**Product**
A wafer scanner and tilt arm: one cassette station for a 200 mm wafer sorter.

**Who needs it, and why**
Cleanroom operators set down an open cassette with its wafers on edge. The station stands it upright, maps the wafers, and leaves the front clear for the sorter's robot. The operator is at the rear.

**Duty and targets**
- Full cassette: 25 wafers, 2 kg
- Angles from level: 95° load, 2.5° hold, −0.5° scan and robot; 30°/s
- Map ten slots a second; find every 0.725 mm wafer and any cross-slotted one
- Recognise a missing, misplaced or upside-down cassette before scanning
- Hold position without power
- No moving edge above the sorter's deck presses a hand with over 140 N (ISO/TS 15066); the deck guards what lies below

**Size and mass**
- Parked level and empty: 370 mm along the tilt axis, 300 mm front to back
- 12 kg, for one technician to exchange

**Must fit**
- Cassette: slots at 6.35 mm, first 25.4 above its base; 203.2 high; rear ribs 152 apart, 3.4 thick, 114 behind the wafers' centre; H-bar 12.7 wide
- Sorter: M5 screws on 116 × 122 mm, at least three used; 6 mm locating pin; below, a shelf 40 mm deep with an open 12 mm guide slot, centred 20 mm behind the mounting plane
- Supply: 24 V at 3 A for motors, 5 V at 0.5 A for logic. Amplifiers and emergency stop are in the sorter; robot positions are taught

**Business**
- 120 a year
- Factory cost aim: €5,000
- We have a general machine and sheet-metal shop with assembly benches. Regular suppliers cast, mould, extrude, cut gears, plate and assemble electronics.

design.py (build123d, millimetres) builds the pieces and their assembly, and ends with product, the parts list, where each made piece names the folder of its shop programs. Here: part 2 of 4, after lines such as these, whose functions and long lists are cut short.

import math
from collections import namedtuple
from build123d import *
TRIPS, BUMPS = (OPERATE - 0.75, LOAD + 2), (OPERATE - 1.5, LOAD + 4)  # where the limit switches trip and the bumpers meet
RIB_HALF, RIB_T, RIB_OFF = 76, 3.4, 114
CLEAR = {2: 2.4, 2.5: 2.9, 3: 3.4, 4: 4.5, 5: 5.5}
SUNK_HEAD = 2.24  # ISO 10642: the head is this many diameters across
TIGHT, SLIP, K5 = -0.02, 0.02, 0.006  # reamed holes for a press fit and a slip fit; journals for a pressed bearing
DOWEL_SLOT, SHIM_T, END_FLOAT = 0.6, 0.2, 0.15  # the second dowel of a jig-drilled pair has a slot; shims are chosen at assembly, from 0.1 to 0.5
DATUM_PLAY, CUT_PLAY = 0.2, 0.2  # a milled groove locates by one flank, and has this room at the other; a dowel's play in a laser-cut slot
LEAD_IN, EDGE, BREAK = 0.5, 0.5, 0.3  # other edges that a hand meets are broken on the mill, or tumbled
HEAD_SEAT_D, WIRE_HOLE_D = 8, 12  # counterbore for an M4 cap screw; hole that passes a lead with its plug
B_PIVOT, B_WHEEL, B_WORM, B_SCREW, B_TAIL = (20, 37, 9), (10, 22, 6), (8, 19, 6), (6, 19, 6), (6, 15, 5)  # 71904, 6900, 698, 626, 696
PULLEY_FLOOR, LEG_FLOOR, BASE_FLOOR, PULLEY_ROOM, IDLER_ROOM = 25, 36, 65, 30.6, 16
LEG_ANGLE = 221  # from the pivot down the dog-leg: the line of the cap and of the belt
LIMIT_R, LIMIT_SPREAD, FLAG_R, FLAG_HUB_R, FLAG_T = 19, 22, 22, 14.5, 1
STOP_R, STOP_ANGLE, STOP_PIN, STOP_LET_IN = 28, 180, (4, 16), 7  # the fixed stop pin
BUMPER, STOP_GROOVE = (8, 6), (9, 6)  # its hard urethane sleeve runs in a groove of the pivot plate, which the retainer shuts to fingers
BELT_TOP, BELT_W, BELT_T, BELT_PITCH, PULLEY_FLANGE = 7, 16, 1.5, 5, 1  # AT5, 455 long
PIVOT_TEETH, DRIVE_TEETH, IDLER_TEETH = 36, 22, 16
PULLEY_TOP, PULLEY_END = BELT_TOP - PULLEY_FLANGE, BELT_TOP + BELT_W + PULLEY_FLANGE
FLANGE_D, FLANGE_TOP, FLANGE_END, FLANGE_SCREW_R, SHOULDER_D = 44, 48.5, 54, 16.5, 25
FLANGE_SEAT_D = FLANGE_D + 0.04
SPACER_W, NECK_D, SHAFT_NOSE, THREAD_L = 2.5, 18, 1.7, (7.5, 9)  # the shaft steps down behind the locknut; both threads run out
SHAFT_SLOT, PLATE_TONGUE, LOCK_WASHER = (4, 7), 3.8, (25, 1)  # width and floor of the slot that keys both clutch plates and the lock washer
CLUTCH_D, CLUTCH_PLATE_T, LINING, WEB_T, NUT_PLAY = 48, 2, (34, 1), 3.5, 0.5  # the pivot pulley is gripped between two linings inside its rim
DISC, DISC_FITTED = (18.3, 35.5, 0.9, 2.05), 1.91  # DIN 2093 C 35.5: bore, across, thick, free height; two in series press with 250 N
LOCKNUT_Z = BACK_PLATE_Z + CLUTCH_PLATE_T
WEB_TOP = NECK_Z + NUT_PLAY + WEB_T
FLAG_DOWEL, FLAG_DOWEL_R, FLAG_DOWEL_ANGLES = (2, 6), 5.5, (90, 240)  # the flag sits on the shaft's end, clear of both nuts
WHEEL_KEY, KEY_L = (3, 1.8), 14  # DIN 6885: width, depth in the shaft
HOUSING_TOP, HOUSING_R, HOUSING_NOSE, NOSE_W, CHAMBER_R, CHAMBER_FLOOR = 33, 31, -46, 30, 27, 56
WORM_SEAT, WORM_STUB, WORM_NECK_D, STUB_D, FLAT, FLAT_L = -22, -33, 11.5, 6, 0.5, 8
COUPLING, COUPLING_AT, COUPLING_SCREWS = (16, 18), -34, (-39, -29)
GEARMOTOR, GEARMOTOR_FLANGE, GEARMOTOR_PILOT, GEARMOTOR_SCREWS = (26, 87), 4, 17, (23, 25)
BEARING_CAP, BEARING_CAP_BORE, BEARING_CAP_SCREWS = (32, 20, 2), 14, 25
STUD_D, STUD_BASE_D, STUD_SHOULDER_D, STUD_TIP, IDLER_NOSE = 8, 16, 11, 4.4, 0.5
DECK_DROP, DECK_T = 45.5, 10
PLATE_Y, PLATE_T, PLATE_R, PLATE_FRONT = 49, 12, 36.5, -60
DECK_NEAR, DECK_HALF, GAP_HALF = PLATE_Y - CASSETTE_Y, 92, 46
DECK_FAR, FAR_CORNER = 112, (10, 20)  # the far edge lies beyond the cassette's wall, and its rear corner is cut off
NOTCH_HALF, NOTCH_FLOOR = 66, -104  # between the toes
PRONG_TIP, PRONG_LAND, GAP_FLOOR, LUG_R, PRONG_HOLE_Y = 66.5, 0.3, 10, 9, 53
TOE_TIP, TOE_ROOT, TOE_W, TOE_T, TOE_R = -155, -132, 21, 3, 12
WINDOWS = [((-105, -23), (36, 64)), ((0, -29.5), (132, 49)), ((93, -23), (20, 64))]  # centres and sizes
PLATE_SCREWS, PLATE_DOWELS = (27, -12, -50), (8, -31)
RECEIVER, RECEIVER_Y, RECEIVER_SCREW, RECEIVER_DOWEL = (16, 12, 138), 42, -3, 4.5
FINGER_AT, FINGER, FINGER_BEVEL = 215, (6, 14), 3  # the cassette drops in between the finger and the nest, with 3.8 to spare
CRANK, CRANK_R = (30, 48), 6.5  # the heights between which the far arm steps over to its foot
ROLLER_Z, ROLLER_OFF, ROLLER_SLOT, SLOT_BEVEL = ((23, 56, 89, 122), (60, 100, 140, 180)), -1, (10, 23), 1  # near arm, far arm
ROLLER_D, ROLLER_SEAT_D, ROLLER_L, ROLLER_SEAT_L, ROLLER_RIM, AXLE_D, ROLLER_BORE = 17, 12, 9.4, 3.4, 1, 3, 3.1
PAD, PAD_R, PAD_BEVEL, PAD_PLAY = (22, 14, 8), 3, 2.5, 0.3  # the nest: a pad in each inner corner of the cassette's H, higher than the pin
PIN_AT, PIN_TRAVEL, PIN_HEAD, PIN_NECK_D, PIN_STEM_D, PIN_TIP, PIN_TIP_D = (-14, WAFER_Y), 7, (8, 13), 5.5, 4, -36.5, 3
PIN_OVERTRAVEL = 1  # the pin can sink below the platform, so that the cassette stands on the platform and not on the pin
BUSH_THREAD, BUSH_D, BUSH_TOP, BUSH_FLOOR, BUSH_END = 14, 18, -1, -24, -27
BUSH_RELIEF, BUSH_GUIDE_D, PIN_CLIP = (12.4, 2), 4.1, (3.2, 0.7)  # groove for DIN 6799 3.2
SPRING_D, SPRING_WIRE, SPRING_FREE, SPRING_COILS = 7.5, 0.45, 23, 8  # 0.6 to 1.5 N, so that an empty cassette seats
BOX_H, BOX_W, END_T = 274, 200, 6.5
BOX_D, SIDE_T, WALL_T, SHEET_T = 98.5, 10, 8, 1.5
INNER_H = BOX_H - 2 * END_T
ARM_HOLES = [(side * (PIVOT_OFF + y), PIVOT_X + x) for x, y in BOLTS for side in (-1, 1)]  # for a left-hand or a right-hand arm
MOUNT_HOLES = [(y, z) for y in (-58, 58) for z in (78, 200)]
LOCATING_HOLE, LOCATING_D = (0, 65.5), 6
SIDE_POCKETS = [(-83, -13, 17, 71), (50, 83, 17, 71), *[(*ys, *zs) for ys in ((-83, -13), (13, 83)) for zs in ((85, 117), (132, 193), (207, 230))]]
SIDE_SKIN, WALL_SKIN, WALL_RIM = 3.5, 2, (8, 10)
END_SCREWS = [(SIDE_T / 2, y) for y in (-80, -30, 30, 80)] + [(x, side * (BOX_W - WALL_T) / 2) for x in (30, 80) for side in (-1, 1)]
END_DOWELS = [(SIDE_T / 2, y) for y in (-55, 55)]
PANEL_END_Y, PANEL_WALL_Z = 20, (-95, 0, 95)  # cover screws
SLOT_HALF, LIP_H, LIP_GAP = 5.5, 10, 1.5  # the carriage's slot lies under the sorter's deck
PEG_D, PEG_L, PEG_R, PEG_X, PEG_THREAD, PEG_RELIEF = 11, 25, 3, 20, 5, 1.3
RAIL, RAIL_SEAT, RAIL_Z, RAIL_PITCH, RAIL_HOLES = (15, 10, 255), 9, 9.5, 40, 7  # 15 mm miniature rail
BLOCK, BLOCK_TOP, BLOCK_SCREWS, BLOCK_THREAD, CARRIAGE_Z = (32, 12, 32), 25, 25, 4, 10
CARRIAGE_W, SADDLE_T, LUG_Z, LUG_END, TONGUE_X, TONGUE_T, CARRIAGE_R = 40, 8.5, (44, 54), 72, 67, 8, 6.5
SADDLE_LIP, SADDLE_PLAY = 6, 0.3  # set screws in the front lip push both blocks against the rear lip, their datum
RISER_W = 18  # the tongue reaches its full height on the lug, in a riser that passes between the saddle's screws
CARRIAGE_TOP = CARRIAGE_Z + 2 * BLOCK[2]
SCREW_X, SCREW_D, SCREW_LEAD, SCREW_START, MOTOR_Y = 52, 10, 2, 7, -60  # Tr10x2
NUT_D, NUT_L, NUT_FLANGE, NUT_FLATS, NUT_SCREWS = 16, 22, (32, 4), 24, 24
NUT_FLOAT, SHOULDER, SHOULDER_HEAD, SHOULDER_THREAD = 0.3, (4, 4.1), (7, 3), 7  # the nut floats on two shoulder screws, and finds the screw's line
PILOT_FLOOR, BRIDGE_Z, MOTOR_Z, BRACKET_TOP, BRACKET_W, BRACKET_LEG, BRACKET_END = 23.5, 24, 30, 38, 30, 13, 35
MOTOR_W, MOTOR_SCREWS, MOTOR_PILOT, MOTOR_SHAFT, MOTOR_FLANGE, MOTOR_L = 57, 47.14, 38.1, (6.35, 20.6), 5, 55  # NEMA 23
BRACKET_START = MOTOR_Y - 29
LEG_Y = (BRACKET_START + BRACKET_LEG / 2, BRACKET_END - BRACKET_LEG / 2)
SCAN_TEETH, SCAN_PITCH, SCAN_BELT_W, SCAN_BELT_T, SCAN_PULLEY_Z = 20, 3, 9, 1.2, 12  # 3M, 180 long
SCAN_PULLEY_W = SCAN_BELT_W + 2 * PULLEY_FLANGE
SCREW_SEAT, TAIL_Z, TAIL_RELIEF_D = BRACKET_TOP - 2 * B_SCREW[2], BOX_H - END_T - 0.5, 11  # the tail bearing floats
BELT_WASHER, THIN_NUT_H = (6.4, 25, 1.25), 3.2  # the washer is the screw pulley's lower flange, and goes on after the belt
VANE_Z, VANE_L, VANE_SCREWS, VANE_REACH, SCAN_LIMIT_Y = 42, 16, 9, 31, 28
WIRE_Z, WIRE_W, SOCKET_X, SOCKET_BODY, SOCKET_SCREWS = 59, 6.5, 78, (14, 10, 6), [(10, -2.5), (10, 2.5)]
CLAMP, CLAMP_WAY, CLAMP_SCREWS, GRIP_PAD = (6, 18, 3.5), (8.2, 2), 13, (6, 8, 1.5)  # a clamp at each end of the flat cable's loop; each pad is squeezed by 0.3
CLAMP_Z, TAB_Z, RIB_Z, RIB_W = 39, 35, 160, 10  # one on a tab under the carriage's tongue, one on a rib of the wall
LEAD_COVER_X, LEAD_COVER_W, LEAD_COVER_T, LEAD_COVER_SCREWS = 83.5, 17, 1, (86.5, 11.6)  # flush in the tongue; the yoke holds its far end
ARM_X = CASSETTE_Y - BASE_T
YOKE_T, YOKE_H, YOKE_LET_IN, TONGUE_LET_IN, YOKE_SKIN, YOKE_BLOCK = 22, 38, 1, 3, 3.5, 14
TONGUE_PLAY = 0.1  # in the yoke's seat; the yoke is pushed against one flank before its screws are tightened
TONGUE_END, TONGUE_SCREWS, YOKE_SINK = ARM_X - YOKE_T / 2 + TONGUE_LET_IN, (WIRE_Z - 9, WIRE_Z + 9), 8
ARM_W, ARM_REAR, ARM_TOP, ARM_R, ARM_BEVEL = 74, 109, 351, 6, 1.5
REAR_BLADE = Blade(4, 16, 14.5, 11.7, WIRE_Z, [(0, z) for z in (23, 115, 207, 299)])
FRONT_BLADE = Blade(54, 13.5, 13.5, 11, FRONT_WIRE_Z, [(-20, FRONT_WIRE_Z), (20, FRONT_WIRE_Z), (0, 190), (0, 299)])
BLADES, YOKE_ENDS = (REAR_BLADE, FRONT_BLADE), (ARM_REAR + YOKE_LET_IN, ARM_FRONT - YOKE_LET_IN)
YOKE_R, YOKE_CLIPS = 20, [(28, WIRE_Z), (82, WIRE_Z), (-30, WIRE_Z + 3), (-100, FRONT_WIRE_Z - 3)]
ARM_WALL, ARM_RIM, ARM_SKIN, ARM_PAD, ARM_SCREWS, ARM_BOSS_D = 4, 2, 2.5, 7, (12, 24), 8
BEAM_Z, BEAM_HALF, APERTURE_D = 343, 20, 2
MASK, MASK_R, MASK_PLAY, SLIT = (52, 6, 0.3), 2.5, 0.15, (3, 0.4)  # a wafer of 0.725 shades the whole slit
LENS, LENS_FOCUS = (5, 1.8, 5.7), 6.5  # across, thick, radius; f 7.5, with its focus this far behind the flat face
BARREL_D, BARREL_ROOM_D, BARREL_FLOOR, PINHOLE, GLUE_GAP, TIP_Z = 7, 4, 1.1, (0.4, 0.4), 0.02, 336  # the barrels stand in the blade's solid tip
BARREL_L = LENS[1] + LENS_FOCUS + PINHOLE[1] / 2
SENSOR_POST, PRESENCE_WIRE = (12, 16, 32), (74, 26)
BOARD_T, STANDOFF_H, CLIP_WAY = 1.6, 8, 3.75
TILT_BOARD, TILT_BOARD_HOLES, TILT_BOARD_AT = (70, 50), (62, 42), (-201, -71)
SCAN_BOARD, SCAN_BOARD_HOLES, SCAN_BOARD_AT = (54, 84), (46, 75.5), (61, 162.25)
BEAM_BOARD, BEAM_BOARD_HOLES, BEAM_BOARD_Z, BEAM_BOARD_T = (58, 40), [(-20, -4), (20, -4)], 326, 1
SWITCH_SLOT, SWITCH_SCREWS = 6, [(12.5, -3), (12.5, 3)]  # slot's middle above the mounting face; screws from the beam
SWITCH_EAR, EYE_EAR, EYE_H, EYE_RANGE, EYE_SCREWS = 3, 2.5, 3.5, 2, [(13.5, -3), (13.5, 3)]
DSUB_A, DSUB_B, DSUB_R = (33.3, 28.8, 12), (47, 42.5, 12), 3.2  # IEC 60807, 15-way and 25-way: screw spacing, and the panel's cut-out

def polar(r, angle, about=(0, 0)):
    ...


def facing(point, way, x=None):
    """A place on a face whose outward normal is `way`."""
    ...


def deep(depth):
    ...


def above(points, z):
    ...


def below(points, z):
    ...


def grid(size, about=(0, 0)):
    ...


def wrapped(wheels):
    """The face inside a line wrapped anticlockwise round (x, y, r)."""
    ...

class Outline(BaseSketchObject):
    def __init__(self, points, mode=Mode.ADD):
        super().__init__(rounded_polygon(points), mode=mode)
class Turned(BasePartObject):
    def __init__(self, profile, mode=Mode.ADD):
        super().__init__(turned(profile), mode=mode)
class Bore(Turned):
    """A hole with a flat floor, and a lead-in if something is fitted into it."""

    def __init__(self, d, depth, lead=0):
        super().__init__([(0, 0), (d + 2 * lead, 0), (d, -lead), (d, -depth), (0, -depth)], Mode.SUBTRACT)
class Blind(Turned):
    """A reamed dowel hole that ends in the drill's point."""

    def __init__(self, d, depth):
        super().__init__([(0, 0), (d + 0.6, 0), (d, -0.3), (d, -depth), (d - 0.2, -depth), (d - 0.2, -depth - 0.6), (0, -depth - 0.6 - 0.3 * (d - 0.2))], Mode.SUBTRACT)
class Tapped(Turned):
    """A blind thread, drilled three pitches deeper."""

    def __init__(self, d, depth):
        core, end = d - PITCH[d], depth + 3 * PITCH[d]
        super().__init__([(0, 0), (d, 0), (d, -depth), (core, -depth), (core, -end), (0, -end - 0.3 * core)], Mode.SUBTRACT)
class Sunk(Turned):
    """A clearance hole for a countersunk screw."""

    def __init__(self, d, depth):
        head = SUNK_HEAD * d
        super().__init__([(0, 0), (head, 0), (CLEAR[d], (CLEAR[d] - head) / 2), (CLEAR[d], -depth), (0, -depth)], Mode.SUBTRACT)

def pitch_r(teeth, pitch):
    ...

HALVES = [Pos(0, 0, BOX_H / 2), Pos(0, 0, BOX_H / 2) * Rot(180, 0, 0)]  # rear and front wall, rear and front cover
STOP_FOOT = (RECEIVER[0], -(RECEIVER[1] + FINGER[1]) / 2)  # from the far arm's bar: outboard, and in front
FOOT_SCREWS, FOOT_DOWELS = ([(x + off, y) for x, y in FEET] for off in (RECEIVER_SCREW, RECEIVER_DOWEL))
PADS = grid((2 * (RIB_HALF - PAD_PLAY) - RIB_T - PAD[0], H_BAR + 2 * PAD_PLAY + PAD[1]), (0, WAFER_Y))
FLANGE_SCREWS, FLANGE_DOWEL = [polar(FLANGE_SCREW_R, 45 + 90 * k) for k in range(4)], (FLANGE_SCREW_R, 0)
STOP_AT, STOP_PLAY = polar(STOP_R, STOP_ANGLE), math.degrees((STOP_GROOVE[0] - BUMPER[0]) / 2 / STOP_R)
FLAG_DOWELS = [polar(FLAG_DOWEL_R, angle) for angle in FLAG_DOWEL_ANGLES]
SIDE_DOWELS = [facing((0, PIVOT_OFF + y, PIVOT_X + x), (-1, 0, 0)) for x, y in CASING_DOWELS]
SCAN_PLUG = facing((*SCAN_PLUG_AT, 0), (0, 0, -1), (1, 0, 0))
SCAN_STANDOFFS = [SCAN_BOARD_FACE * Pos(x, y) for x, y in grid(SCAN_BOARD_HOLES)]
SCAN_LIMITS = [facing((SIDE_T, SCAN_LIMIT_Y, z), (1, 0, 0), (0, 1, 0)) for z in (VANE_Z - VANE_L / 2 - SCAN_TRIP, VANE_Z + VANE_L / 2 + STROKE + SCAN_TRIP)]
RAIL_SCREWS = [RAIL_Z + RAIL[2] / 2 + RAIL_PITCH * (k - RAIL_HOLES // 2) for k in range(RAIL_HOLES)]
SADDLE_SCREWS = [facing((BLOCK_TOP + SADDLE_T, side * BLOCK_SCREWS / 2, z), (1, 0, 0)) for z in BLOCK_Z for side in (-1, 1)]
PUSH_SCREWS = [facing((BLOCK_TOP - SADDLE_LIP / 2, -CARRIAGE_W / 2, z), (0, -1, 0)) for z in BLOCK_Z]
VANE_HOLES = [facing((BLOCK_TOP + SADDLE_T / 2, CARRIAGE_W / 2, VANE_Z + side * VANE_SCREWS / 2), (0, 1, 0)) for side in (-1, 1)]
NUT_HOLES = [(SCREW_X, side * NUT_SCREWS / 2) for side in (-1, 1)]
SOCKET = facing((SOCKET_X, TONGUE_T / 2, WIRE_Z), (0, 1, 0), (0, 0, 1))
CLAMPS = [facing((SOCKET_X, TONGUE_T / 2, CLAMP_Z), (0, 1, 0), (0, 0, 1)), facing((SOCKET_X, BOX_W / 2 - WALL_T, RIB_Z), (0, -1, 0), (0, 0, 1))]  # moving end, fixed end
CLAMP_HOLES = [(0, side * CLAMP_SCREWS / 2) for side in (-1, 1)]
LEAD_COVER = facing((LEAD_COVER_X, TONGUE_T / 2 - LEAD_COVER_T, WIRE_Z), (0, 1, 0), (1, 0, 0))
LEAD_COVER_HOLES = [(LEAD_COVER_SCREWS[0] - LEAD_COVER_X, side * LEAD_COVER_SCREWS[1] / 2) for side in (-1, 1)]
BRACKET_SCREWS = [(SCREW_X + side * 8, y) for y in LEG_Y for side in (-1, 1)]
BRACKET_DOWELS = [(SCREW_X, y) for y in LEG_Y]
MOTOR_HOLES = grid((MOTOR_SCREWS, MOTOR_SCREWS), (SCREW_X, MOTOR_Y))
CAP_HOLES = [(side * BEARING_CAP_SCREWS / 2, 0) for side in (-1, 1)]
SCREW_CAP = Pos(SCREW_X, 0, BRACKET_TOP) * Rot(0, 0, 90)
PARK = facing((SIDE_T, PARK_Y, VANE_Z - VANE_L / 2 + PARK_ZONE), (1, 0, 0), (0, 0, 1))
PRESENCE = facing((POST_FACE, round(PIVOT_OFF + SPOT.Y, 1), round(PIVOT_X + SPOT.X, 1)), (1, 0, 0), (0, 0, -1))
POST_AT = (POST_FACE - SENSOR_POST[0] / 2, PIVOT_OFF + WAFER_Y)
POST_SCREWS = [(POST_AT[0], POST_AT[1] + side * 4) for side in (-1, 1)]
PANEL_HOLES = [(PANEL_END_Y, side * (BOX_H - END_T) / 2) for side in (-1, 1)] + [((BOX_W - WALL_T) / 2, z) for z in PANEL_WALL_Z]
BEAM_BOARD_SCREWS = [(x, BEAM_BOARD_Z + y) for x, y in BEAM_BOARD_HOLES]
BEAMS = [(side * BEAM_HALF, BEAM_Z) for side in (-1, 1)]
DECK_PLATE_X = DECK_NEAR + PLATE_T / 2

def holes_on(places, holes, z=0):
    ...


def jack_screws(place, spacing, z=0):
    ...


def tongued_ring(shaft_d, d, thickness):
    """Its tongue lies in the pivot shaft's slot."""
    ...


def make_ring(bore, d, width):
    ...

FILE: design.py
def make_tilt_flag():
    """Both switches look through its gap; the vane shades one just past each end of the swing."""
    first, last = LEG_ANGLE - LIMIT_SPREAD - TRIPS[1], LEG_ANGLE + LIMIT_SPREAD - TRIPS[0]
    with BuildPart() as flag:
        with BuildSketch():
            Circle(FLAG_R)
            Outline([(0, 0), *[polar(60, first + (last - first) * k / 4) for k in range(5)]], mode=Mode.SUBTRACT)
            Circle(FLAG_HUB_R)
            Circle(CLEAR[4] / 2, mode=Mode.SUBTRACT)
            with Locations(FLAG_DOWELS[0]):
                Circle((FLAG_DOWEL[0] + SLIP) / 2, mode=Mode.SUBTRACT)
            with Locations(FLAG_DOWELS[1]):  # the slot points at the first dowel
                SlotCenterToCenter(DOWEL_SLOT, FLAG_DOWEL[0] + CUT_PLAY, rotation=sum(FLAG_DOWEL_ANGLES) / 2 + 90, mode=Mode.SUBTRACT)
        extrude(amount=FLAG_T)
    return flag.part


# ================================================================ holder
def make_pivot_plate():
    with BuildPart() as plate:
        with BuildSketch(deep(PLATE_Y)):
            add(wrapped([(0, 0, PLATE_R), (-DECK_DROP, 0, PLATE_R), (-DECK_DROP, PLATE_FRONT + 6, 6)]))
            with Locations((-DECK_DROP - 50, 0)):
                Rectangle(100, 200, mode=Mode.SUBTRACT)
        extrude(amount=-PLATE_T)
        chamfer(plate.faces().filter_by(Plane.XY).edges(), EDGE)
        with Locations((0, 0, -PLATE_Y)):
            Bore(FLANGE_SEAT_D, FLANGE_END - PLATE_Y, LEAD_IN)
        with BuildSketch(deep(PLATE_Y)):  # its ends are the holder's hard stops
            SlotArc(Edge.make_circle(STOP_R, start_angle=STOP_ANGLE - BUMPS[1] + STOP_PLAY, end_angle=STOP_ANGLE - BUMPS[0] - STOP_PLAY), STOP_GROOVE[0])
        extrude(amount=-STOP_GROOVE[1], mode=Mode.SUBTRACT)
        with Locations(*below(FLANGE_SCREWS, -PLATE_Y - PLATE_T)):
            Sunk(4, PLATE_T)
        with Locations(*below([FLANGE_DOWEL], -PLATE_Y - PLATE_T)):
            Bore(4 + SLIP, PLATE_T)
        with Locations(*[facing((-DECK_DROP, y, -PLATE_Y - PLATE_T / 2), (-1, 0, 0)) for y in PLATE_SCREWS]):
            Tapped(4, 7.5)
        with Locations(*[facing((-DECK_DROP, y, -PLATE_Y - PLATE_T / 2), (-1, 0, 0)) for y in PLATE_DOWELS]):
            Blind(4 + TIGHT, 6)
    return plate.part


PRONG_BEVEL = [(PRONG_TIP - DECK_T + PRONG_LAND, -DECK_T), (PRONG_TIP, -PRONG_LAND)]  # a land at the tip
TOE_TAPER = [(TOE_ROOT, -DECK_T), (TOE_TIP, -TOE_T)]


def make_platform():
    with BuildPart() as deck:
        with BuildSketch():
            Outline([(DECK_NEAR, TOE_TIP), (DECK_NEAR + TOE_W, TOE_TIP, TOE_R), (DECK_NEAR + TOE_W, TOE_ROOT, LUG_R),
                     (-NOTCH_HALF, TOE_ROOT, LUG_R), (-NOTCH_HALF, NOTCH_FLOOR, LUG_R), (NOTCH_HALF, NOTCH_FLOOR, LUG_R), (NOTCH_HALF, TOE_ROOT, LUG_R),
                     (DECK_FAR - TOE_W, TOE_ROOT, LUG_R), (DECK_FAR - TOE_W, TOE_TIP, TOE_R), (DECK_FAR, TOE_TIP),  # far toe
                     (DECK_FAR, PLATE_R - FAR_CORNER[1], LUG_R), (DECK_FAR - FAR_CORNER[0], PLATE_R, 1), (DECK_HALF, PLATE_R, LUG_R),
                     (DECK_HALF, PRONG_TIP), (GAP_HALF, PRONG_TIP), (GAP_HALF, GAP_FLOOR, LUG_R), (-GAP_HALF, GAP_FLOOR, LUG_R),
                     (-GAP_HALF, PRONG_TIP), (-DECK_HALF, PRONG_TIP), (-DECK_HALF, PLATE_R, LUG_R), (DECK_NEAR, PLATE_R)])
            for centre, size in WINDOWS:
                with Locations(centre):
                    RectangleRounded(*size, LUG_R, mode=Mode.SUBTRACT)
        extrude(amount=-DECK_T)
        with BuildSketch(Plane.YZ):
            for root, tip in (PRONG_BEVEL, TOE_TAPER):
                Outline([root, tip, (tip[0], -DECK_T)])
        extrude(amount=-DECK_NEAR, both=True, mode=Mode.SUBTRACT)
        # a cassette that is out of place, or upside down, stands on the pads and leaves the pin up
        with BuildSketch():
            with Locations(*PADS):
                RectangleRounded(*PAD[:2], PAD_R)
        extrude(amount=PAD[2])
        chamfer(deck.faces().group_by(Axis.Z)[-1].edges(), PAD_BEVEL)
        # a spare hole in each prong
        with Locations(*below([(side * RIB_HALF, PRONG_HOLE_Y) for side in (-1, 1)], -DECK_T)):
            Bore(HEAD_SEAT_D, 4.5)
            Bore(CLEAR[4], DECK_T)
        with Locations(*below([(DECK_PLATE_X, y) for y in PLATE_SCREWS] + FOOT_SCREWS, -DECK_T)):
            Sunk(4, DECK_T)
        with Locations((DECK_PLATE_X, PLATE_DOWELS[0])):
            Bore(4 + SLIP, DECK_T, 0.3)
        with BuildSketch():
            with Locations((DECK_PLATE_X, PLATE_DOWELS[1])):
                SlotCenterToCenter(DOWEL_SLOT, 4 + SLIP, rotation=90)
        extrude(amount=-DECK_T, mode=Mode.SUBTRACT)
        with Locations(*FOOT_DOWELS):
            Blind(3 + SLIP, 5.5)
        with Locations(PIN_AT):
            Bore(BUSH_THREAD, DECK_T)  # M14x1
    return deck.part


def roller_bar(outline, heights):
    """A rib of the cassette lies on its four rollers"""
    width, thickness, _ = RECEIVER
    with BuildPart() as bar:
        with BuildSketch(Plane.XZ):
            Outline(outline)
            with Locations(*[(0, z) for z in heights]):
                RectangleRounded(*ROLLER_SLOT, 3.2, mode=Mode.SUBTRACT)
        extrude(amount=thickness / 2, both=True)
        chamfer([e for wire in bar.faces().sort_by(Axis.Y)[0].inner_wires() for e in wire.edges()], SLOT_BEVEL)
        with Locations(*[facing((width / 2, ROLLER_OFF, z), (1, 0, 0)) for z in heights]):
            Bore(AXLE_D + TIGHT, width)
    return bar.part


def make_receiving_arm():
    half, top, corner = RECEIVER[0] / 2, RECEIVER[2], 5
    with BuildPart() as arm:
        add(roller_bar([(-half, 0), (half, 0), (half, top, corner), (-half, top, corner)], ROLLER_Z[0]))
        with Locations(*below([(RECEIVER_SCREW, 0)], 0)):
            Tapped(4, 7.5)
        with Locations(*below([(RECEIVER_DOWEL, 0)], 0)):
            Blind(3 + TIGHT, 5)
    return arm.part


def make_stop_arm():
    """The far arm, on a leg beside the cassette's rib. Its finger keeps the cassette on the rollers while they slope down toward the operator"""
    half, top, corner, (x, y) = RECEIVER[0] / 2, FINGER_AT + FINGER[0], 2, STOP_FOOT
    front = Plane.XZ.offset(RECEIVER[1] / 2)
    with BuildPart() as arm:
        add(roller_bar([(-half, CRANK[0]), (x + half, CRANK[0]), (x + half, CRANK[1]), (half, CRANK[1], CRANK_R), (half, top, corner), (-half, top, corner)], ROLLER_Z[1]))
        with BuildSketch(front):
            Outline([(-half, FINGER_AT), (half, FINGER_AT), (half, top, corner), (-half, top, corner)])
        extrude(amount=FINGER[1])
        chamfer(arm.faces().sort_by(Axis.Y)[0].edges().sort_by(Axis.Z)[0], FINGER_BEVEL)
        with BuildSketch(front):
            with Locations((x, 0)):
                Rectangle(RECEIVER[0], CRANK[1], align=(Align.CENTER, Align.MIN))
        extrude(amount=FINGER[1])
        with Locations(*below([(x + RECEIVER_SCREW, y)], 0)):
            Tapped(4, 7.5)
        with Locations(*below([(x + RECEIVER_DOWEL, y)], 0)):
            Blind(3 + TIGHT, 5)
    return arm.part


ROLLER_PROFILE = [(ROLLER_D, -ROLLER_L / 2), (ROLLER_D, ROLLER_RIM - ROLLER_L / 2), (ROLLER_SEAT_D, -ROLLER_SEAT_L / 2),
                  (ROLLER_SEAT_D, ROLLER_SEAT_L / 2), (ROLLER_D, ROLLER_L / 2 - ROLLER_RIM), (ROLLER_D, ROLLER_L / 2)]


def make_roller():
    with BuildPart() as roller:
        Turned([(ROLLER_BORE, -ROLLER_L / 2), *ROLLER_PROFILE, (ROLLER_BORE, ROLLER_L / 2)])
    return roller.part


PIN_SEAT, PIN_STROKE = PIN_TRAVEL - PIN_HEAD[1], PIN_TRAVEL + PIN_OVERTRAVEL
PIN_PROFILE = [(PIN_TIP_D - 0.6, PIN_TIP), (PIN_TIP_D, PIN_TIP + 0.3), (PIN_TIP_D, BUSH_END - 2.5), (PIN_STEM_D - 0.05, BUSH_END - 2),
               (PIN_STEM_D - 0.05, BUSH_END - PIN_CLIP[1]), (PIN_CLIP[0], BUSH_END - PIN_CLIP[1]), (PIN_CLIP[0], BUSH_END),
               (PIN_STEM_D - 0.05, BUSH_END), (PIN_STEM_D - 0.05, BUSH_FLOOR + PIN_STROKE), (PIN_NECK_D, BUSH_FLOOR + PIN_STROKE), (PIN_NECK_D, PIN_SEAT),
               (PIN_HEAD[0] - 0.08, PIN_SEAT), (PIN_HEAD[0] - 0.08, PIN_TRAVEL - 1), (PIN_HEAD[0] - 2.08, PIN_TRAVEL)]


def make_presence_pin():
    with BuildPart() as pin:
        Turned([(0, PIN_TIP), *PIN_PROFILE, (0, PIN_TRAVEL)])
    return pin.part


BUSH_PROFILE = [(BUSH_D, BUSH_END), (BUSH_D, -DECK_T), (BUSH_RELIEF[0], -DECK_T), (BUSH_RELIEF[0], BUSH_RELIEF[1] - DECK_T), (BUSH_THREAD, BUSH_RELIEF[1] - DECK_T),
                (BUSH_THREAD, BUSH_TOP - 0.8), (BUSH_RELIEF[0], BUSH_TOP)]


def make_presence_bush():
    with BuildPart() as bush:
        Turned([(BUSH_GUIDE_D, BUSH_END), *BUSH_PROFILE, (PIN_HEAD[0], BUSH_TOP), (PIN_HEAD[0], BUSH_FLOOR), (BUSH_GUIDE_D, BUSH_FLOOR)])
    return bush.part


def make_presence_spring():
    return make_ring(SPRING_D - 2 * SPRING_WIRE, SPRING_D, PIN_SEAT - BUSH_FLOOR)


# ================================================================ scanner
def inner_face(points, x=SIDE_T):
    return [facing((x, y, z), (1, 0, 0)) for y, z in points]


def end_faces(points):
    return below(points, END_T) + above(points, BOX_H - END_T)


def make_side_plate():
    with BuildPart() as plate:
        with BuildSketch(Plane.YZ):
            with Locations((0, BOX_H / 2)):
                Rectangle(BOX_W, INNER_H)
        extrude(amount=SIDE_T)
        chamfer(plate.faces().sort_by(Axis.X)[0].edges().filter_by(Axis.Z), EDGE)
        with BuildSketch(Plane.YZ.offset(RAIL_SEAT)):  # the rail is pushed against its seat's rear flank
            with Locations((RAIL[0] / 2, BOX_H / 2)):
                Rectangle(RAIL[0] + DATUM_PLAY, BOX_H, align=(Align.MAX, Align.CENTER))
        extrude(amount=SIDE_T, mode=Mode.SUBTRACT)
        with BuildSketch(Plane.YZ.offset(SIDE_SKIN)):
            for y0, y1, z0, z1 in SIDE_POCKETS:
                with Locations(((y0 + y1) / 2, (z0 + z1) / 2)):
                    RectangleRounded(y1 - y0, z1 - z0, 6.5)
        extrude(amount=SIDE_T, mode=Mode.SUBTRACT)
        with Locations(*[facing((0, y, z), (-1, 0, 0)) for y, z in ARM_HOLES]):
            Bore(5, SIDE_T, LEAD_IN)
        with Locations(*inner_face(MOUNT_HOLES)):
            Bore(5, SIDE_T)
        with Locations(*inner_face([LOCATING_HOLE])):
            Bore(LOCATING_D, SIDE_T)
        with Locations(*inner_face([(0, z) for z in RAIL_SCREWS], RAIL_SEAT), *SCAN_STANDOFFS):
            Tapped(3, 5.5)
        with Locations(*holes_on(SCAN_LIMITS, SWITCH_SCREWS), *holes_on([PARK], EYE_SCREWS)):
            Tapped(2, 4.2)
        with Locations(*end_faces(END_SCREWS[:4])):
            Tapped(3, 6.5)
        with Locations(*end_faces(END_DOWELS)):
            Blind(3 + TIGHT, 5)
        with Locations(*SIDE_DOWELS):
            Blind(4 + TIGHT, 5.5)
    return plate.part


def end_plate(z, outside):
    """What both end plates share. outside: the places of their screws."""
    with BuildPart() as plate:
        with BuildSketch(Plane.XY.offset(z)):
            half = BOX_W / 2
            Outline([(0, EDGE - half), (EDGE, -half), (BOX_D, -half), (BOX_D, half), (EDGE, half), (0, half - EDGE)])
        extrude(amount=END_T)
        with Locations(*outside):
            Sunk(3, END_T)
        with BuildSketch(Plane.XY.offset(z)):
            with Locations(END_DOWELS[0]):
                Circle((3 + SLIP) / 2)
            with Locations(END_DOWELS[1]):
                SlotCenterToCenter(DOWEL_SLOT, 3 + SLIP, rotation=90)
        extrude(amount=END_T, mode=Mode.SUBTRACT)
        with Locations(*inner_face([(side * PANEL_END_Y, z + END_T / 2) for side in (-1, 1)], BOX_D)):
            Tapped(3, 5.5)
    return plate.part


def make_bottom_plate():
    with BuildPart() as plate:
        add(end_plate(0, below(END_SCREWS, 0)))
        with BuildSketch(Plane(SCAN_PLUG)):
            RectangleRounded(*DSUB_B[1:], DSUB_R)
        extrude(amount=-END_T, mode=Mode.SUBTRACT)
        with Locations(*jack_screws(SCAN_PLUG, DSUB_B[0])):
            Bore(3, END_T)
        with Locations(*below(BRACKET_SCREWS, 0)):
            Sunk(4, END_T)
        with Locations(*below(BRACKET_DOWELS, 0)):
            Bore(3 + SLIP, END_T)
        with Locations(*below([(PEG_X, 0)], 0)):
            Bore(PEG_THREAD, END_T)
    return plate.part

def make_top_plate():
    with BuildPart() as plate:
        add(end_plate(BOX_H - END_T, above(END_SCREWS, BOX_H)))
        with Locations(*below([(SCREW_X, 0)], BOX_H - END_T)):
            Bore(B_TAIL[1] + SLIP, B_TAIL[2], LEAD_IN)
            Bore(TAIL_RELIEF_D, B_TAIL[2] + 0.5)
        with Locations(*below(POST_SCREWS, BOX_H - END_T)):
            Sunk(3, END_T)
        with Locations(*above([PRESENCE_WIRE], BOX_H)):
            Bore(WIRE_HOLE_D, END_T)
    return plate.part


def make_wall():
    """Front and rear wall, about the box's half height"""
    with BuildPart() as wall:
        with BuildSketch(Plane.XZ.offset(-BOX_W / 2)):
            with Locations(((SIDE_T + BOX_D) / 2, 0)):
                Rectangle(BOX_D - SIDE_T, INNER_H)
        extrude(amount=WALL_T)
        with BuildSketch(Plane.XZ.offset(WALL_SKIN - BOX_W / 2)):
            rib, end = RIB_Z - BOX_H / 2, INNER_H / 2 - WALL_RIM[1]
            for low, high in ((-end, rib - RIB_W / 2), (rib + RIB_W / 2, end)):
                with Locations(((SIDE_T + BOX_D - 4) / 2, (low + high) / 2)):
                    RectangleRounded(BOX_D - SIDE_T - 2 * WALL_RIM[0] + 2, high - low, 6.5)
        extrude(amount=WALL_T, mode=Mode.SUBTRACT)
        with Locations(*holes_on([HALVES[0].inverse() * CLAMPS[1]], CLAMP_HOLES)):
            Tapped(2, 5)
        ends = [p for p in END_SCREWS[4:] if p[1] > 0]
        with Locations(*below(ends, -INNER_H / 2), *above(ends, INNER_H / 2)):
            Tapped(3, 6.5)
        with Locations(*inner_face(PANEL_HOLES[2:], BOX_D)):
            Tapped(3, 5.5)
    return wall.part


def make_scanner_cover():
    """Half of the back; its lip is the baffle of the carriage's slot"""
    bend = SLOT_HALF + 2 * SHEET_T
    with BuildPart() as cover:
        with BuildSketch(Plane.YZ.offset(BOX_D)):
            Outline([(bend + 1, -BOX_H / 2, 1), (BOX_W / 2, -BOX_H / 2, 1), (BOX_W / 2, BOX_H / 2, 1), (bend + 1, BOX_H / 2, 1)])
            with Locations(*PANEL_HOLES):
                Circle(CLEAR[3] / 2, mode=Mode.SUBTRACT)
        extrude(amount=SHEET_T)
        outer = BOX_D + SHEET_T
        with BuildSketch():
            Outline([(outer, bend + 1), (BOX_D, bend + 1), (BOX_D, SLOT_HALF + SHEET_T, SHEET_T), (outer - LIP_H, SLOT_HALF + SHEET_T),
                     (outer - LIP_H, SLOT_HALF), (outer, SLOT_HALF, 2 * SHEET_T)])
        extrude(amount=INNER_H / 2 - LIP_GAP, both=True)
    return cover.part


PEG_END = END_T - 0.1
PEG_STUD = [(PEG_D, 0), (PEG_THREAD - 1.2, 0), (PEG_THREAD - 1.2, PEG_RELIEF), (PEG_THREAD, PEG_RELIEF), (PEG_THREAD, PEG_END - 0.6), (PEG_THREAD - 1.2, PEG_END)]


def make_peg():
    with BuildPart() as peg:
        Turned([(0, -PEG_L), (PEG_D, -PEG_L), *PEG_STUD, (0, PEG_END)])
        fillet(peg.faces().sort_by(Axis.Z)[0].edges(), PEG_R)
    return peg.part


def make_drive_bracket():
    """A bridge over the scan belt, for the motor and the screw's bearings"""
    with BuildPart() as bracket:
        with BuildSketch(Plane.XY.offset(END_T)):
            wide, slim, shoulder = MOTOR_Y - BRACKET_START, BRACKET_W / 2, 2 * MOTOR_Y - BRACKET_START
            Outline([(SCREW_X - wide, BRACKET_START, 3), (SCREW_X + wide, BRACKET_START, 3), (SCREW_X + wide, shoulder, 3), (SCREW_X + slim, shoulder, 7),
                     (SCREW_X + slim, BRACKET_END, 3), (SCREW_X - slim, BRACKET_END, 3), (SCREW_X - slim, shoulder, 7), (SCREW_X - wide, shoulder, 3)])
        extrude(amount=BRACKET_TOP - END_T)
        with BuildSketch(Plane.XY.offset(MOTOR_Z)):
            with Locations((SCREW_X, MOTOR_Y)):
                Rectangle(80, 2 * wide + 16)
        extrude(amount=BRACKET_TOP, mode=Mode.SUBTRACT)
        with BuildSketch(Plane.XY.offset(BRIDGE_Z)):
            with Locations((SCREW_X, sum(LEG_Y) / 2)):
                Rectangle(80, LEG_Y[1] - LEG_Y[0] - BRACKET_LEG)
        extrude(amount=-BRIDGE_Z, mode=Mode.SUBTRACT)
        with BuildSketch(Plane.XY.offset(MOTOR_Z)):  # the pilot's slot lets the motor tension the belt
            with Locations((SCREW_X, MOTOR_Y)):
                SlotCenterToCenter(1.2, MOTOR_PILOT + 0.1, rotation=90)
        extrude(amount=PILOT_FLOOR - MOTOR_Z, mode=Mode.SUBTRACT)
        with Locations(SCREW_CAP):
            Bore(B_SCREW[1], 2 * B_SCREW[2] + SHIM_T, LEAD_IN)
            Bore(BEARING_CAP_BORE, BRACKET_TOP - BRIDGE_Z)
            with Locations(*CAP_HOLES):
                Tapped(3, 7)
        with Locations(*above([p for p in MOTOR_HOLES if p[1] < MOTOR_Y], MOTOR_Z)):
            Tapped(4, 8)
        with Locations(*above([p for p in MOTOR_HOLES if p[1] > MOTOR_Y], MOTOR_Z)):
            Bore(4, MOTOR_Z - BRIDGE_Z)
        with Locations(*below(BRACKET_SCREWS, END_T)):
            Tapped(4, 6.5)
        with Locations(*below(BRACKET_DOWELS, END_T)):
            Blind(3 + TIGHT, 5)
    return bracket.part


def make_carriage():
    """Saddle on the rail's blocks, lug for the nut, and a tongue through the cover's slot"""
    lip, saddle, tab = BLOCK_TOP - SADDLE_LIP, BLOCK_TOP + SADDLE_T, [SOCKET_X + side * CLAMP[1] / 2 for side in (-1, 1)]
    with BuildPart() as carriage:
        with BuildSketch(Plane.XZ):
            Outline([(lip, CARRIAGE_Z), (saddle, CARRIAGE_Z), (saddle, LUG_Z[0], CARRIAGE_R), (tab[0], LUG_Z[0], CARRIAGE_R), (tab[0], TAB_Z), (tab[1], TAB_Z),
                     (tab[1], LUG_Z[0], CARRIAGE_R), (TONGUE_END, LUG_Z[0]), (TONGUE_END, CARRIAGE_TOP),
                     (TONGUE_X, CARRIAGE_TOP), (TONGUE_X, LUG_Z[1]), (saddle, LUG_Z[1]), (saddle, CARRIAGE_TOP), (lip, CARRIAGE_TOP)])
        extrude(amount=CARRIAGE_W / 2, both=True)
        for x, width, low, high in ((TONGUE_X, RISER_W, LUG_Z[1], CARRIAGE_TOP), (LUG_END, TONGUE_T, TAB_Z, CARRIAGE_TOP), (SCREW_X, TONGUE_T, TAB_Z, LUG_Z[0])):
            with Locations(*[(x, side * (CARRIAGE_W + width) / 2, low) for side in (-1, 1)]):
                Box(60, CARRIAGE_W, high - low, align=(Align.MIN, Align.CENTER, Align.MIN), mode=Mode.SUBTRACT)
        with Locations((lip, BLOCK[0] / 2, CARRIAGE_Z)):
            Box(SADDLE_LIP, BLOCK[0] + SADDLE_PLAY, CARRIAGE_TOP, align=(Align.MIN, Align.MAX, Align.MIN), mode=Mode.SUBTRACT)
        with Locations(*PUSH_SCREWS):
            Bore(3, (CARRIAGE_W - BLOCK[0]) / 2)
        # the arms' leads leave the socket's underside in a groove, which the socket and the lead cover roof
        with BuildSketch(Plane.XZ):
            with Locations((TONGUE_END, WIRE_Z)):
                SlotCenterToCenter(2 * (TONGUE_END - SOCKET_X), WIRE_W)
        extrude(amount=-TONGUE_T, mode=Mode.SUBTRACT)
        with BuildSketch(Plane(LEAD_COVER)):
            RectangleRounded(60, LEAD_COVER_W, 2.5, align=(Align.MIN, Align.CENTER))
        extrude(amount=LEAD_COVER_T, mode=Mode.SUBTRACT)
        with Locations((SCREW_X, 0, LUG_Z[1])):
            Bore(NUT_D + 2 * NUT_FLOAT, LUG_Z[1] - LUG_Z[0], 0.3)
        with Locations(*above(NUT_HOLES, LUG_Z[1])):
            Bore(3, LUG_Z[1] - LUG_Z[0])
        with Locations(*SADDLE_SCREWS):
            Bore(CLEAR[3], SADDLE_T)
        with Locations(*VANE_HOLES):
            Tapped(3, 6)
        with Locations(*holes_on([SOCKET], SOCKET_SCREWS), *holes_on(CLAMPS[:1], CLAMP_HOLES), *holes_on([LEAD_COVER], LEAD_COVER_HOLES)):
            Bore(2, TONGUE_T)
        with Locations(*inner_face([(0, z) for z in TONGUE_SCREWS], TONGUE_END)):
            Tapped(4, 10)
    return carriage.part


def make_cable_clamp():
    """The flat cable passes along X, under the pad in its channel"""
    with BuildPart() as clamp:
        with BuildSketch():
            RectangleRounded(*CLAMP[:2], 1)
        extrude(amount=CLAMP[2])
        Box(CLAMP[0], CLAMP_WAY[0], 2 * CLAMP_WAY[1], mode=Mode.SUBTRACT)
        with Locations(*above(CLAMP_HOLES, CLAMP[2])):
            Bore(CLEAR[2], CLAMP[2])
    return clamp.part


def make_lead_cover():
    """Shuts the tongue's groove where it passes the slot's lips, and presses a pad on the arms' leads"""
    end, half = TONGUE_END - LEAD_COVER_X - 0.2, LEAD_COVER_W / 2 - 0.2
    with BuildPart() as cover:
        with BuildSketch():
            Outline([(0.2, -half, 2.3), (end, -half, 0.5), (end, half, 0.5), (0.2, half, 2.3)])
            with Locations(*LEAD_COVER_HOLES):
                Circle(CLEAR[2] / 2, mode=Mode.SUBTRACT)
        extrude(amount=LEAD_COVER_T)
    return cover.part


VANE_X, VANE_BACK = SIDE_T + SWITCH_SLOT - FLAG_T / 2, BLOCK_TOP + SADDLE_T


def make_scan_flag():
    """Its vane enters a limit switch at each end of the stroke, and faces the park sensor at the low one"""
    side = CARRIAGE_W / 2
    with BuildPart() as flag:
        with BuildSketch(Plane.XY.offset(VANE_Z)):
            Outline([(VANE_BACK, side), (VANE_BACK, side + FLAG_T), (VANE_X + FLAG_T, side + FLAG_T, FLAG_T), (VANE_X + FLAG_T, VANE_REACH),
                     (VANE_X, VANE_REACH), (VANE_X, side, 2 * FLAG_T)])
        extrude(amount=VANE_L / 2, both=True)
        with Locations(*[p * Pos(0, 0, FLAG_T) for p in VANE_HOLES]):
            Bore(CLEAR[3], FLAG_T)
    return flag.part


def make_yoke():
    """Joins both scanning arms to the carriage, and leads their wires; its front half rises to the shorter arm"""
    inner, outer, (rear, front) = ARM_X - YOKE_T / 2, ARM_X + YOKE_T / 2, YOKE_ENDS
    low, high, half, room, knee = REAR_BLADE.yoke, FRONT_BLADE.yoke, YOKE_H / 2, YOKE_H / 2 - YOKE_SKIN, front + YOKE_BLOCK
    with BuildPart() as yoke:
        with BuildSketch(Plane.YZ.offset(inner)):
            Outline([(rear, low - half), (rear, low + half), (-YOKE_BLOCK, low + half, YOKE_R), (knee, high + half), (front, high + half),
                     (front, high - half), (knee, high - half, YOKE_R), (-YOKE_BLOCK, low - half)])
        extrude(amount=YOKE_T)
        with Locations((inner, 0, low)):
            Box(2 * TONGUE_LET_IN, TONGUE_T + TONGUE_PLAY, YOKE_H, mode=Mode.SUBTRACT)
        with Locations((inner, 0, low), (inner, rear, low), (inner, front, high)):
            Box(YOKE_T + WIRE_W, 3 * YOKE_BLOCK, WIRE_W, mode=Mode.SUBTRACT)
        with BuildSketch(Plane.YZ.offset(inner)):
            for (y0, z0), (y1, z1) in (((YOKE_BLOCK, low), (rear - YOKE_BLOCK, low)), ((knee, high), (-YOKE_BLOCK, low))):
                Outline([(y0, z0 - room, 6.5), (y1, z1 - room, 6.5), (y1, z1 + room, 6.5), (y0, z0 + room, 6.5)])
        extrude(amount=YOKE_T - YOKE_SKIN, mode=Mode.SUBTRACT)
        with Locations(*inner_face([(0, z) for z in TONGUE_SCREWS], outer)):
            Bore(HEAD_SEAT_D, YOKE_SINK)
            Bore(CLEAR[4], YOKE_T)
        with Locations(*[facing((x, end, z), (0, end, 0)) for end, blade in zip(YOKE_ENDS, BLADES) for x, z in grid(ARM_SCREWS, (ARM_X, blade.yoke))]):
            Tapped(4, 7.5)
    return yoke.part


def arm_plan(inset, y0, y1=ARM_TOP, r=4.5):
    return [(x, y, r) for x, y in ((inset - ARM_W / 2, y0 + inset), (ARM_W / 2 - inset, y0 + inset), (ARM_W / 2 - inset, y1 - inset), (inset - ARM_W / 2, y1 - inset))]


def hollow_blade(blade):
    """X across, Y along the scan, Z outward from the face toward the cassette."""
    pad = (blade.yoke - YOKE_H / 2 + 1, blade.yoke + YOKE_H / 2 - 1)
    with BuildPart() as arm:
        with BuildSketch():
            Outline(arm_plan(0, blade.foot, r=ARM_R))
        extrude(amount=blade.thickness)
        chamfer(arm.faces().sort_by(Axis.Z)[0].edges(), ARM_BEVEL)
        chamfer(arm.faces().sort_by(Axis.Z)[-1].edges(), EDGE)
        with Locations((0, blade.yoke + YOKE_H / 2)):  # the groove's upper flank rests on the yoke, and squares the blade
            Box(ARM_W, YOKE_H + DATUM_PLAY, 2 * YOKE_LET_IN, align=(Align.CENTER, Align.MAX, Align.CENTER), mode=Mode.SUBTRACT)
        for inset, floor in ((ARM_RIM, blade.ledge), (ARM_WALL, ARM_PAD)):
            if floor < blade.thickness:
                with BuildSketch(Plane.XY.offset(floor)):
                    Outline(arm_plan(inset, blade.foot))
                extrude(amount=blade.thickness, mode=Mode.SUBTRACT)
        with BuildSketch(Plane.XY.offset(ARM_SKIN)):
            Outline(arm_plan(ARM_WALL, pad[1], TIP_Z + ARM_WALL))
            if pad[0] - blade.foot > YOKE_H / 2:
                Outline(arm_plan(ARM_WALL, blade.foot, pad[0]))
        extrude(amount=blade.thickness, mode=Mode.SUBTRACT)
        for points, d, top in ((blade.bosses, ARM_BOSS_D, blade.ledge), (BEAM_BOARD_SCREWS, 6, blade.seat)):
            with BuildSketch(Plane.XY.offset(ARM_SKIN)):
                with Locations(*points):
                    Circle(d / 2)
            extrude(amount=top - ARM_SKIN)
            with Locations(*above(points, top)):
                Tapped(2.5, 6)
        with Locations(*above(grid(ARM_SCREWS, (0, blade.yoke)), ARM_PAD)):
            Bore(CLEAR[4], ARM_PAD)
        with Locations((0, blade.yoke, ARM_PAD)):
            Bore(WIRE_HOLE_D, ARM_PAD, LEAD_IN)
        with Locations(*above(BEAMS, ARM_PAD)):
            Bore(BARREL_D, ARM_PAD - BARREL_FLOOR, 0.3)
            Bore(APERTURE_D, ARM_PAD)
    return arm.part


def make_scanning_arm():
    return hollow_blade(REAR_BLADE)


def make_front_scanning_arm():
    """With a seat that holds the mask's slits on the apertures"""
    with BuildPart() as arm:
        add(hollow_blade(FRONT_BLADE))
        with BuildSketch():
            with Locations((0, BEAM_Z)):
                RectangleRounded(MASK[0] + 2 * MASK_PLAY, MASK[1] + 2 * MASK_PLAY, MASK_R)
        extrude(amount=MASK[2], mode=Mode.SUBTRACT)
    return arm.part


def blade_cover(blade):
    with BuildPart() as cover:
        with BuildSketch():
            Outline(arm_plan(ARM_RIM + 0.25, blade.foot))
            with Locations(*blade.bosses):
                Circle(CLEAR[2.5] / 2, mode=Mode.SUBTRACT)
        extrude(amount=SHEET_T)
    return cover.part


def make_arm_cover():
    return blade_cover(REAR_BLADE)


def make_front_arm_cover():
    return blade_cover(FRONT_BLADE)


def make_beam_mask():
    with BuildPart() as mask:
        with BuildSketch():
            RectangleRounded(*MASK[:2], MASK_R)
            with Locations((-BEAM_HALF, 0), (BEAM_HALF, 0)):
                Rectangle(*SLIT, mode=Mode.SUBTRACT)
        extrude(amount=MASK[2])
    return mask.part


BARREL_PROFILE = [(BARREL_D - GLUE_GAP - 0.6, 0), (BARREL_D - GLUE_GAP, 0.3), (BARREL_D - GLUE_GAP, BARREL_L)]
LENS_SEAT = [(LENS[0] + GLUE_GAP + 0.4, 0), (LENS[0] + GLUE_GAP, 0.2), (LENS[0] + GLUE_GAP, LENS[1]), (BARREL_ROOM_D, LENS[1])]


def make_lens_barrel():
    """The lens lies in its mouth, and the pinhole in its floor is at the lens's focus"""
    floor = BARREL_L - PINHOLE[1]
    with BuildPart() as barrel:
        Turned([*BARREL_PROFILE, (PINHOLE[0], BARREL_L), (PINHOLE[0], floor), (BARREL_ROOM_D, floor), *LENS_SEAT[::-1]])
    return barrel.part


def make_sensor_post():
    with BuildPart() as post:
        with BuildSketch(Plane.XY.offset(BOX_H)):
            with Locations(POST_AT):
                Rectangle(*SENSOR_POST[:2])
        extrude(amount=SENSOR_POST[2])
        with Locations(*below(POST_SCREWS, BOX_H)):
            Tapped(3, 6.5)
        with Locations(*holes_on([PRESENCE], EYE_SCREWS)):
            Tapped(2, 4.2)
    return post.part


# ================================================================ boards
def bare_board(size, holes, d, thickness=BOARD_T):
    with BuildPart() as board:
        with BuildSketch():
            Rectangle(*size)
            with Locations(*holes):
                Circle(d / 2, mode=Mode.SUBTRACT)
        extrude(amount=thickness)
    return board.part


def make_tilt_board():
    return bare_board(TILT_BOARD, grid(TILT_BOARD_HOLES), 3.2)


def make_scanner_board():
    return bare_board(SCAN_BOARD, grid(SCAN_BOARD_HOLES), 3.2)


def make_emitter_board():
    return bare_board(BEAM_BOARD, BEAM_BOARD_HOLES, 2.7, BEAM_BOARD_T)


def make_detector_board():
    return bare_board(BEAM_BOARD, BEAM_BOARD_HOLES, 2.7, BEAM_BOARD_T)


# ================================================================ bought parts
CAP_HEAD = {2: 3.8, 2.5: 4.5, 3: 5.5, 4: 7, 5: 8.5}
BUTTON_HEAD = {2.5: (4.7, 1.4), 3: (5.7, 1.65), 4: (7.6, 2.2)}
HEX_KEY = {2: 1.5, 2.5: 2, 3: 2.5, 4: 3, 5: 4}


def make_screw(standard, d, length):
    """ISO4762 cap, ISO7380 button, ISO10642 countersunk or ISO4026 set screw."""
    key = HEX_KEY[d] if standard == "ISO4762" else {2.5: 1.5, 3: 2, 4: 2.5}[d] if standard != "ISO4026" else d / 2
    if standard == "ISO4762":
        head = [(d, 0), (CAP_HEAD[d], 0), (CAP_HEAD[d], 0.9 * d), (CAP_HEAD[d] - 0.2 * d, d)]
    elif standard == "ISO7380":
        across, high = BUTTON_HEAD[d]
        head = [(d, 0), (across, 0), (across, 0.2 * high), (0.8 * across, 0.7 * high), (0.5 * across, high)]
    else:
        head = [(d, (1 - SUNK_HEAD) * d / 2), (SUNK_HEAD * d, 0)] if standard == "ISO10642" else [(d, 0)]
    top = head[-1][1]
    with BuildPart() as screw:
        Turned([(0, -length), (0.76 * d, -length), (d, 0.12 * d - length), *head, (0, top)])
        with BuildSketch(Plane.XY.offset(top)):
            RegularPolygon(key / 2, 6, major_radius=False)
        extrude(amount=-0.45 * d, mode=Mode.SUBTRACT)
    return screw.part


def make_dowel(d, length):
    with BuildPart() as pin:
        Turned([(0, 0), (0.8 * d, 0), (d, 0.1 * d), (d, length - 0.1 * d), (0.8 * d, length), (0, length)])
    return pin.part


def inner_ring_d(size):
    return round(size[0] + 0.32 * (size[1] - size[0]), 1)


def make_inner_ring(size):
    return make_ring(size[0], inner_ring_d(size), size[2])


def make_outer_ring(size):
    return make_ring(inner_ring_d(size) + 0.1, size[1], size[2])


def make_key(width):
    with BuildPart() as key:
        with BuildSketch():
            SlotOverall(KEY_L, width)
        extrude(amount=width)
    return key.part


def make_e_clip(groove, d, thickness):
    with BuildPart() as clip:
        with BuildSketch():
            Circle(d / 2)
            Circle(groove / 2, mode=Mode.SUBTRACT)
            Rectangle(d, 0.87 * groove, align=(Align.MIN, Align.CENTER), mode=Mode.SUBTRACT)
        extrude(amount=thickness)
    return clip.part


def make_slotted_nut(thread, pitch, d, thickness):
    with BuildPart() as nut:
        add(make_ring(thread, d, thickness))
        with PolarLocations(d / 2, 4):
            Box(4, 4, 4 * thickness, mode=Mode.SUBTRACT)
    return nut.part


def make_lock_washer():
    """Once the clutch is set, its rim is bent into a slot of the nut; it is drawn flat"""
    return tongued_ring(NECK_D, *LOCK_WASHER)


def make_disc_spring():
    """As fitted, with its rim on z = 0."""
    bore, d, thickness, _ = DISC
    with BuildPart() as disc:
        Turned([(d, 0), (d, thickness), (bore + 1, DISC_FITTED), (bore, DISC_FITTED), (bore, DISC_FITTED - thickness), (d - 1, 0)])
    return disc.part


def make_shoulder_screw():
    """Its shoulder stands on z = 0."""
    (d, length), (head, high) = SHOULDER, SHOULDER_HEAD
    with BuildPart() as screw:
        Turned([(0, -SHOULDER_THREAD), (2.3, -SHOULDER_THREAD), (3, 0.35 - SHOULDER_THREAD), (3, 0), (d, 0), (d, length), (head, length), (head, length + high), (0, length + high)])
        with BuildSketch(Plane.XY.offset(length + high)):
            RegularPolygon(1, 6, major_radius=False)
        extrude(amount=-1.8, mode=Mode.SUBTRACT)
    return screw.part


def make_lens():
    """Plano-convex, with its crown on z = 0."""
    d, thickness, r = LENS
    with BuildPart() as lens:
        Cylinder(d / 2, thickness, align=(Align.CENTER, Align.CENTER, Align.MIN))
        with Locations((0, 0, r)):
            Sphere(r, mode=Mode.INTERSECT)
    return lens.part


def make_grip_pad():
    with BuildPart() as pad:
        Box(*GRIP_PAD, align=(Align.CENTER, Align.CENTER, Align.MAX))
    return pad.part


def make_thin_nut():
    with BuildPart() as nut:
        with BuildSketch():
            RegularPolygon(5, 6, major_radius=False)
            Circle(3, mode=Mode.SUBTRACT)
        extrude(amount=THIN_NUT_H)
    return nut.part


def make_standoff(height, depth, stud):
    with BuildPart() as post:
        with BuildSketch():
            RegularPolygon(2.5, 6, major_radius=False)
        extrude(amount=height)
        Cylinder(1.5, stud, align=(Align.CENTER, Align.CENTER, Align.MAX))
        with Locations((0, 0, height)):
            Bore(3, depth)
    return post.part


def tip_r(teeth, pitch):
    return pitch_r(teeth, pitch) - (0.6 if pitch == BELT_PITCH else 0.38)


def make_pulley(teeth, pitch, width, bore, key=None, flanges=(), set_screw=False):
    """A stock timing pulley on z = 0. flanges: -1 below, 1 above; its set screw is an M3 on +X."""
    r = tip_r(teeth, pitch)
    with BuildPart() as pulley:
        with BuildSketch():
            Circle(r)
            with PolarLocations(r, teeth):
                Outline([(-1.2, -0.24 * pitch), (0.1, -0.35 * pitch), (0.1, 0.35 * pitch), (-1.2, 0.24 * pitch)], mode=Mode.SUBTRACT)
        extrude(amount=width)
        for side in flanges:
            with Locations((0, 0, width / 2 + side * ((width - PULLEY_FLANGE) / 2 + 0.1))):
                Cylinder(r + 2.3, PULLEY_FLANGE - 0.2)
        if set_screw:
            with Locations(facing((r, 0, width / 2), (1, 0, 0))):
                Bore(3, r)
        with BuildSketch():
            Circle(bore / 2)
            if key:
                Rectangle(bore / 2 - key[1] + key[0] + 0.2, key[0], align=(Align.MIN, Align.CENTER))
        extrude(amount=width, mode=Mode.SUBTRACT)
    return pulley.part


def make_belt(wheels, thickness, width):
    """The belt's back; its teeth are left out"""
    with BuildPart() as belt:
        with BuildSketch():
            add(wrapped([(x, y, r + thickness) for x, y, r in wheels]))
            add(wrapped(wheels), mode=Mode.SUBTRACT)
        extrude(amount=width)
    return belt.part


def make_pivot_pulley():
    """Free on the shaft's neck; both faces are recessed for the clutch."""
    with BuildPart() as pulley:
        add(Pos(0, 0, -PULLEY_END) * make_pulley(PIVOT_TEETH, BELT_PITCH, PULLEY_END - PULLEY_TOP, NECK_D + 0.05))
        with Locations((0, 0, -PULLEY_TOP)):
            Bore(CLUTCH_D + 0.4, -PULLEY_TOP - WEB_TOP, 0.3)
        with Locations(*below([(0, 0)], -PULLEY_END)):
            Bore(CLUTCH_D + 0.4, PULLEY_END + LOCKNUT_Z + LINING[1], 0.3)
            Bore(LINING[0], PULLEY_END + WEB_TOP - WEB_T)
    return pulley.part


def make_idler_core():
    return make_ring(STUD_D, STUD_SHOULDER_D, BELT_W + 2 * IDLER_NOSE)


def make_idler():
    return make_pulley(IDLER_TEETH, BELT_PITCH, BELT_W, STUD_SHOULDER_D + 0.1)


def make_tilt_motor():
    """Gearhead, motor and encoder behind a square flange at z = 0."""
    d, length = GEARMOTOR
    with BuildPart() as motor:
        with BuildSketch():
            RectangleRounded(BASE_FLOOR - HOUSING_TOP - 1, NOSE_W, 2)
            with Locations(*grid(GEARMOTOR_SCREWS[::-1])):
                Circle(CLEAR[3] / 2, mode=Mode.SUBTRACT)
        extrude(amount=-GEARMOTOR_FLANGE)
        Turned([(0, 2), (GEARMOTOR_PILOT - 0.04, 2), (GEARMOTOR_PILOT - 0.04, -1), (d, -1), (d, -21), (d - 1, -21), (d - 1, -22), (d, -22), (d, 9 - length), (16, 9 - length), (16, -length), (0, -length)])
        with Locations((0, 0, 2)):
            Bore(STUB_D + 0.06, 14)
    return motor.part


def make_motor_shaft(d, length):
    """From 11 inside the motor's face, with a flat on +X."""
    with BuildPart() as shaft:
        Turned([(0, -11), (d, -11), (d, length - 0.4), (d - 0.8, length), (0, length)])
        with Locations((d / 2 - FLAT, 0, 3)):
            Box(2, d, length, align=(Align.MIN, Align.CENTER, Align.MIN), mode=Mode.SUBTRACT)
    return shaft.part


def make_coupling():
    d, length = COUPLING
    with BuildPart() as coupling:
        Turned([(STUB_D, -length / 2), (d, -length / 2), (d, -2.5), (d - 3, -2.5), (d - 3, 2.5), (d, 2.5), (d, length / 2), (STUB_D, length / 2)])
        with Locations(*[facing((d / 2, 0, z - COUPLING_AT), (1, 0, 0)) for z in COUPLING_SCREWS]):
            Bore(3, d / 2)
    return coupling.part


def make_scan_motor():
    """NEMA 23 flange on z = 0, body and encoder above it."""
    with BuildPart() as motor:
        with BuildSketch():
            RectangleRounded(MOTOR_W, MOTOR_W, 4)
            with Locations(*grid((MOTOR_SCREWS, MOTOR_SCREWS))):
                Circle(2.6, mode=Mode.SUBTRACT)
        extrude(amount=MOTOR_FLANGE)
        Turned([(0, -1.6), (MOTOR_PILOT, -1.6), (MOTOR_PILOT, 1), (MOTOR_W - 1, 1), (MOTOR_W - 1, MOTOR_L), (44, MOTOR_L), (44, MOTOR_L + 18), (0, MOTOR_L + 18)])
        with Locations(*below([(0, 0)], -1.6)):
            Bore(MOTOR_SHAFT[0] + 0.06, 13.6)
    return motor.part


def make_lead_screw():
    """Tr10x2, with ends for 6 mm bearings and an M6 nut; its thread is drawn plain"""
    d, top = B_SCREW[0], TAIL_Z
    with BuildPart() as screw:
        Turned([(0, SCREW_START), (d - 1, SCREW_START), (d, SCREW_START + 0.5), (d, BRACKET_TOP), (SCREW_D, BRACKET_TOP), (SCREW_D, top - 1), (8.5, top - 1), (8.5, top),
                (d + K5, top), (d + K5, top + B_TAIL[2] - 0.5), (d - 1, top + B_TAIL[2]), (0, top + B_TAIL[2])])
        with Locations((d / 2 - FLAT + 1, 0, SCAN_PULLEY_Z + SCAN_PULLEY_W / 2)):
            Box(2, d, 6, mode=Mode.SUBTRACT)
    return screw.part

def make_lead_nut():
    lug = LUG_Z[1] - LUG_Z[0]
    with BuildPart() as nut:
        Turned([(SCREW_D + 0.1, -lug), (NUT_D, -lug), (NUT_D, 0), (NUT_FLANGE[0], 0), NUT_FLANGE, (NUT_D, NUT_FLANGE[1]), (NUT_D, NUT_L - lug), (SCREW_D + 0.1, NUT_L - lug)])
        Box(NUT_FLATS, 2 * NUT_FLANGE[0], 2 * NUT_L, mode=Mode.INTERSECT)
        with Locations(*above([(0, y) for _, y in NUT_HOLES], NUT_FLANGE[1])):
            Bore(SHOULDER[0] + 2 * NUT_FLOAT, NUT_FLANGE[1])
    return nut.part
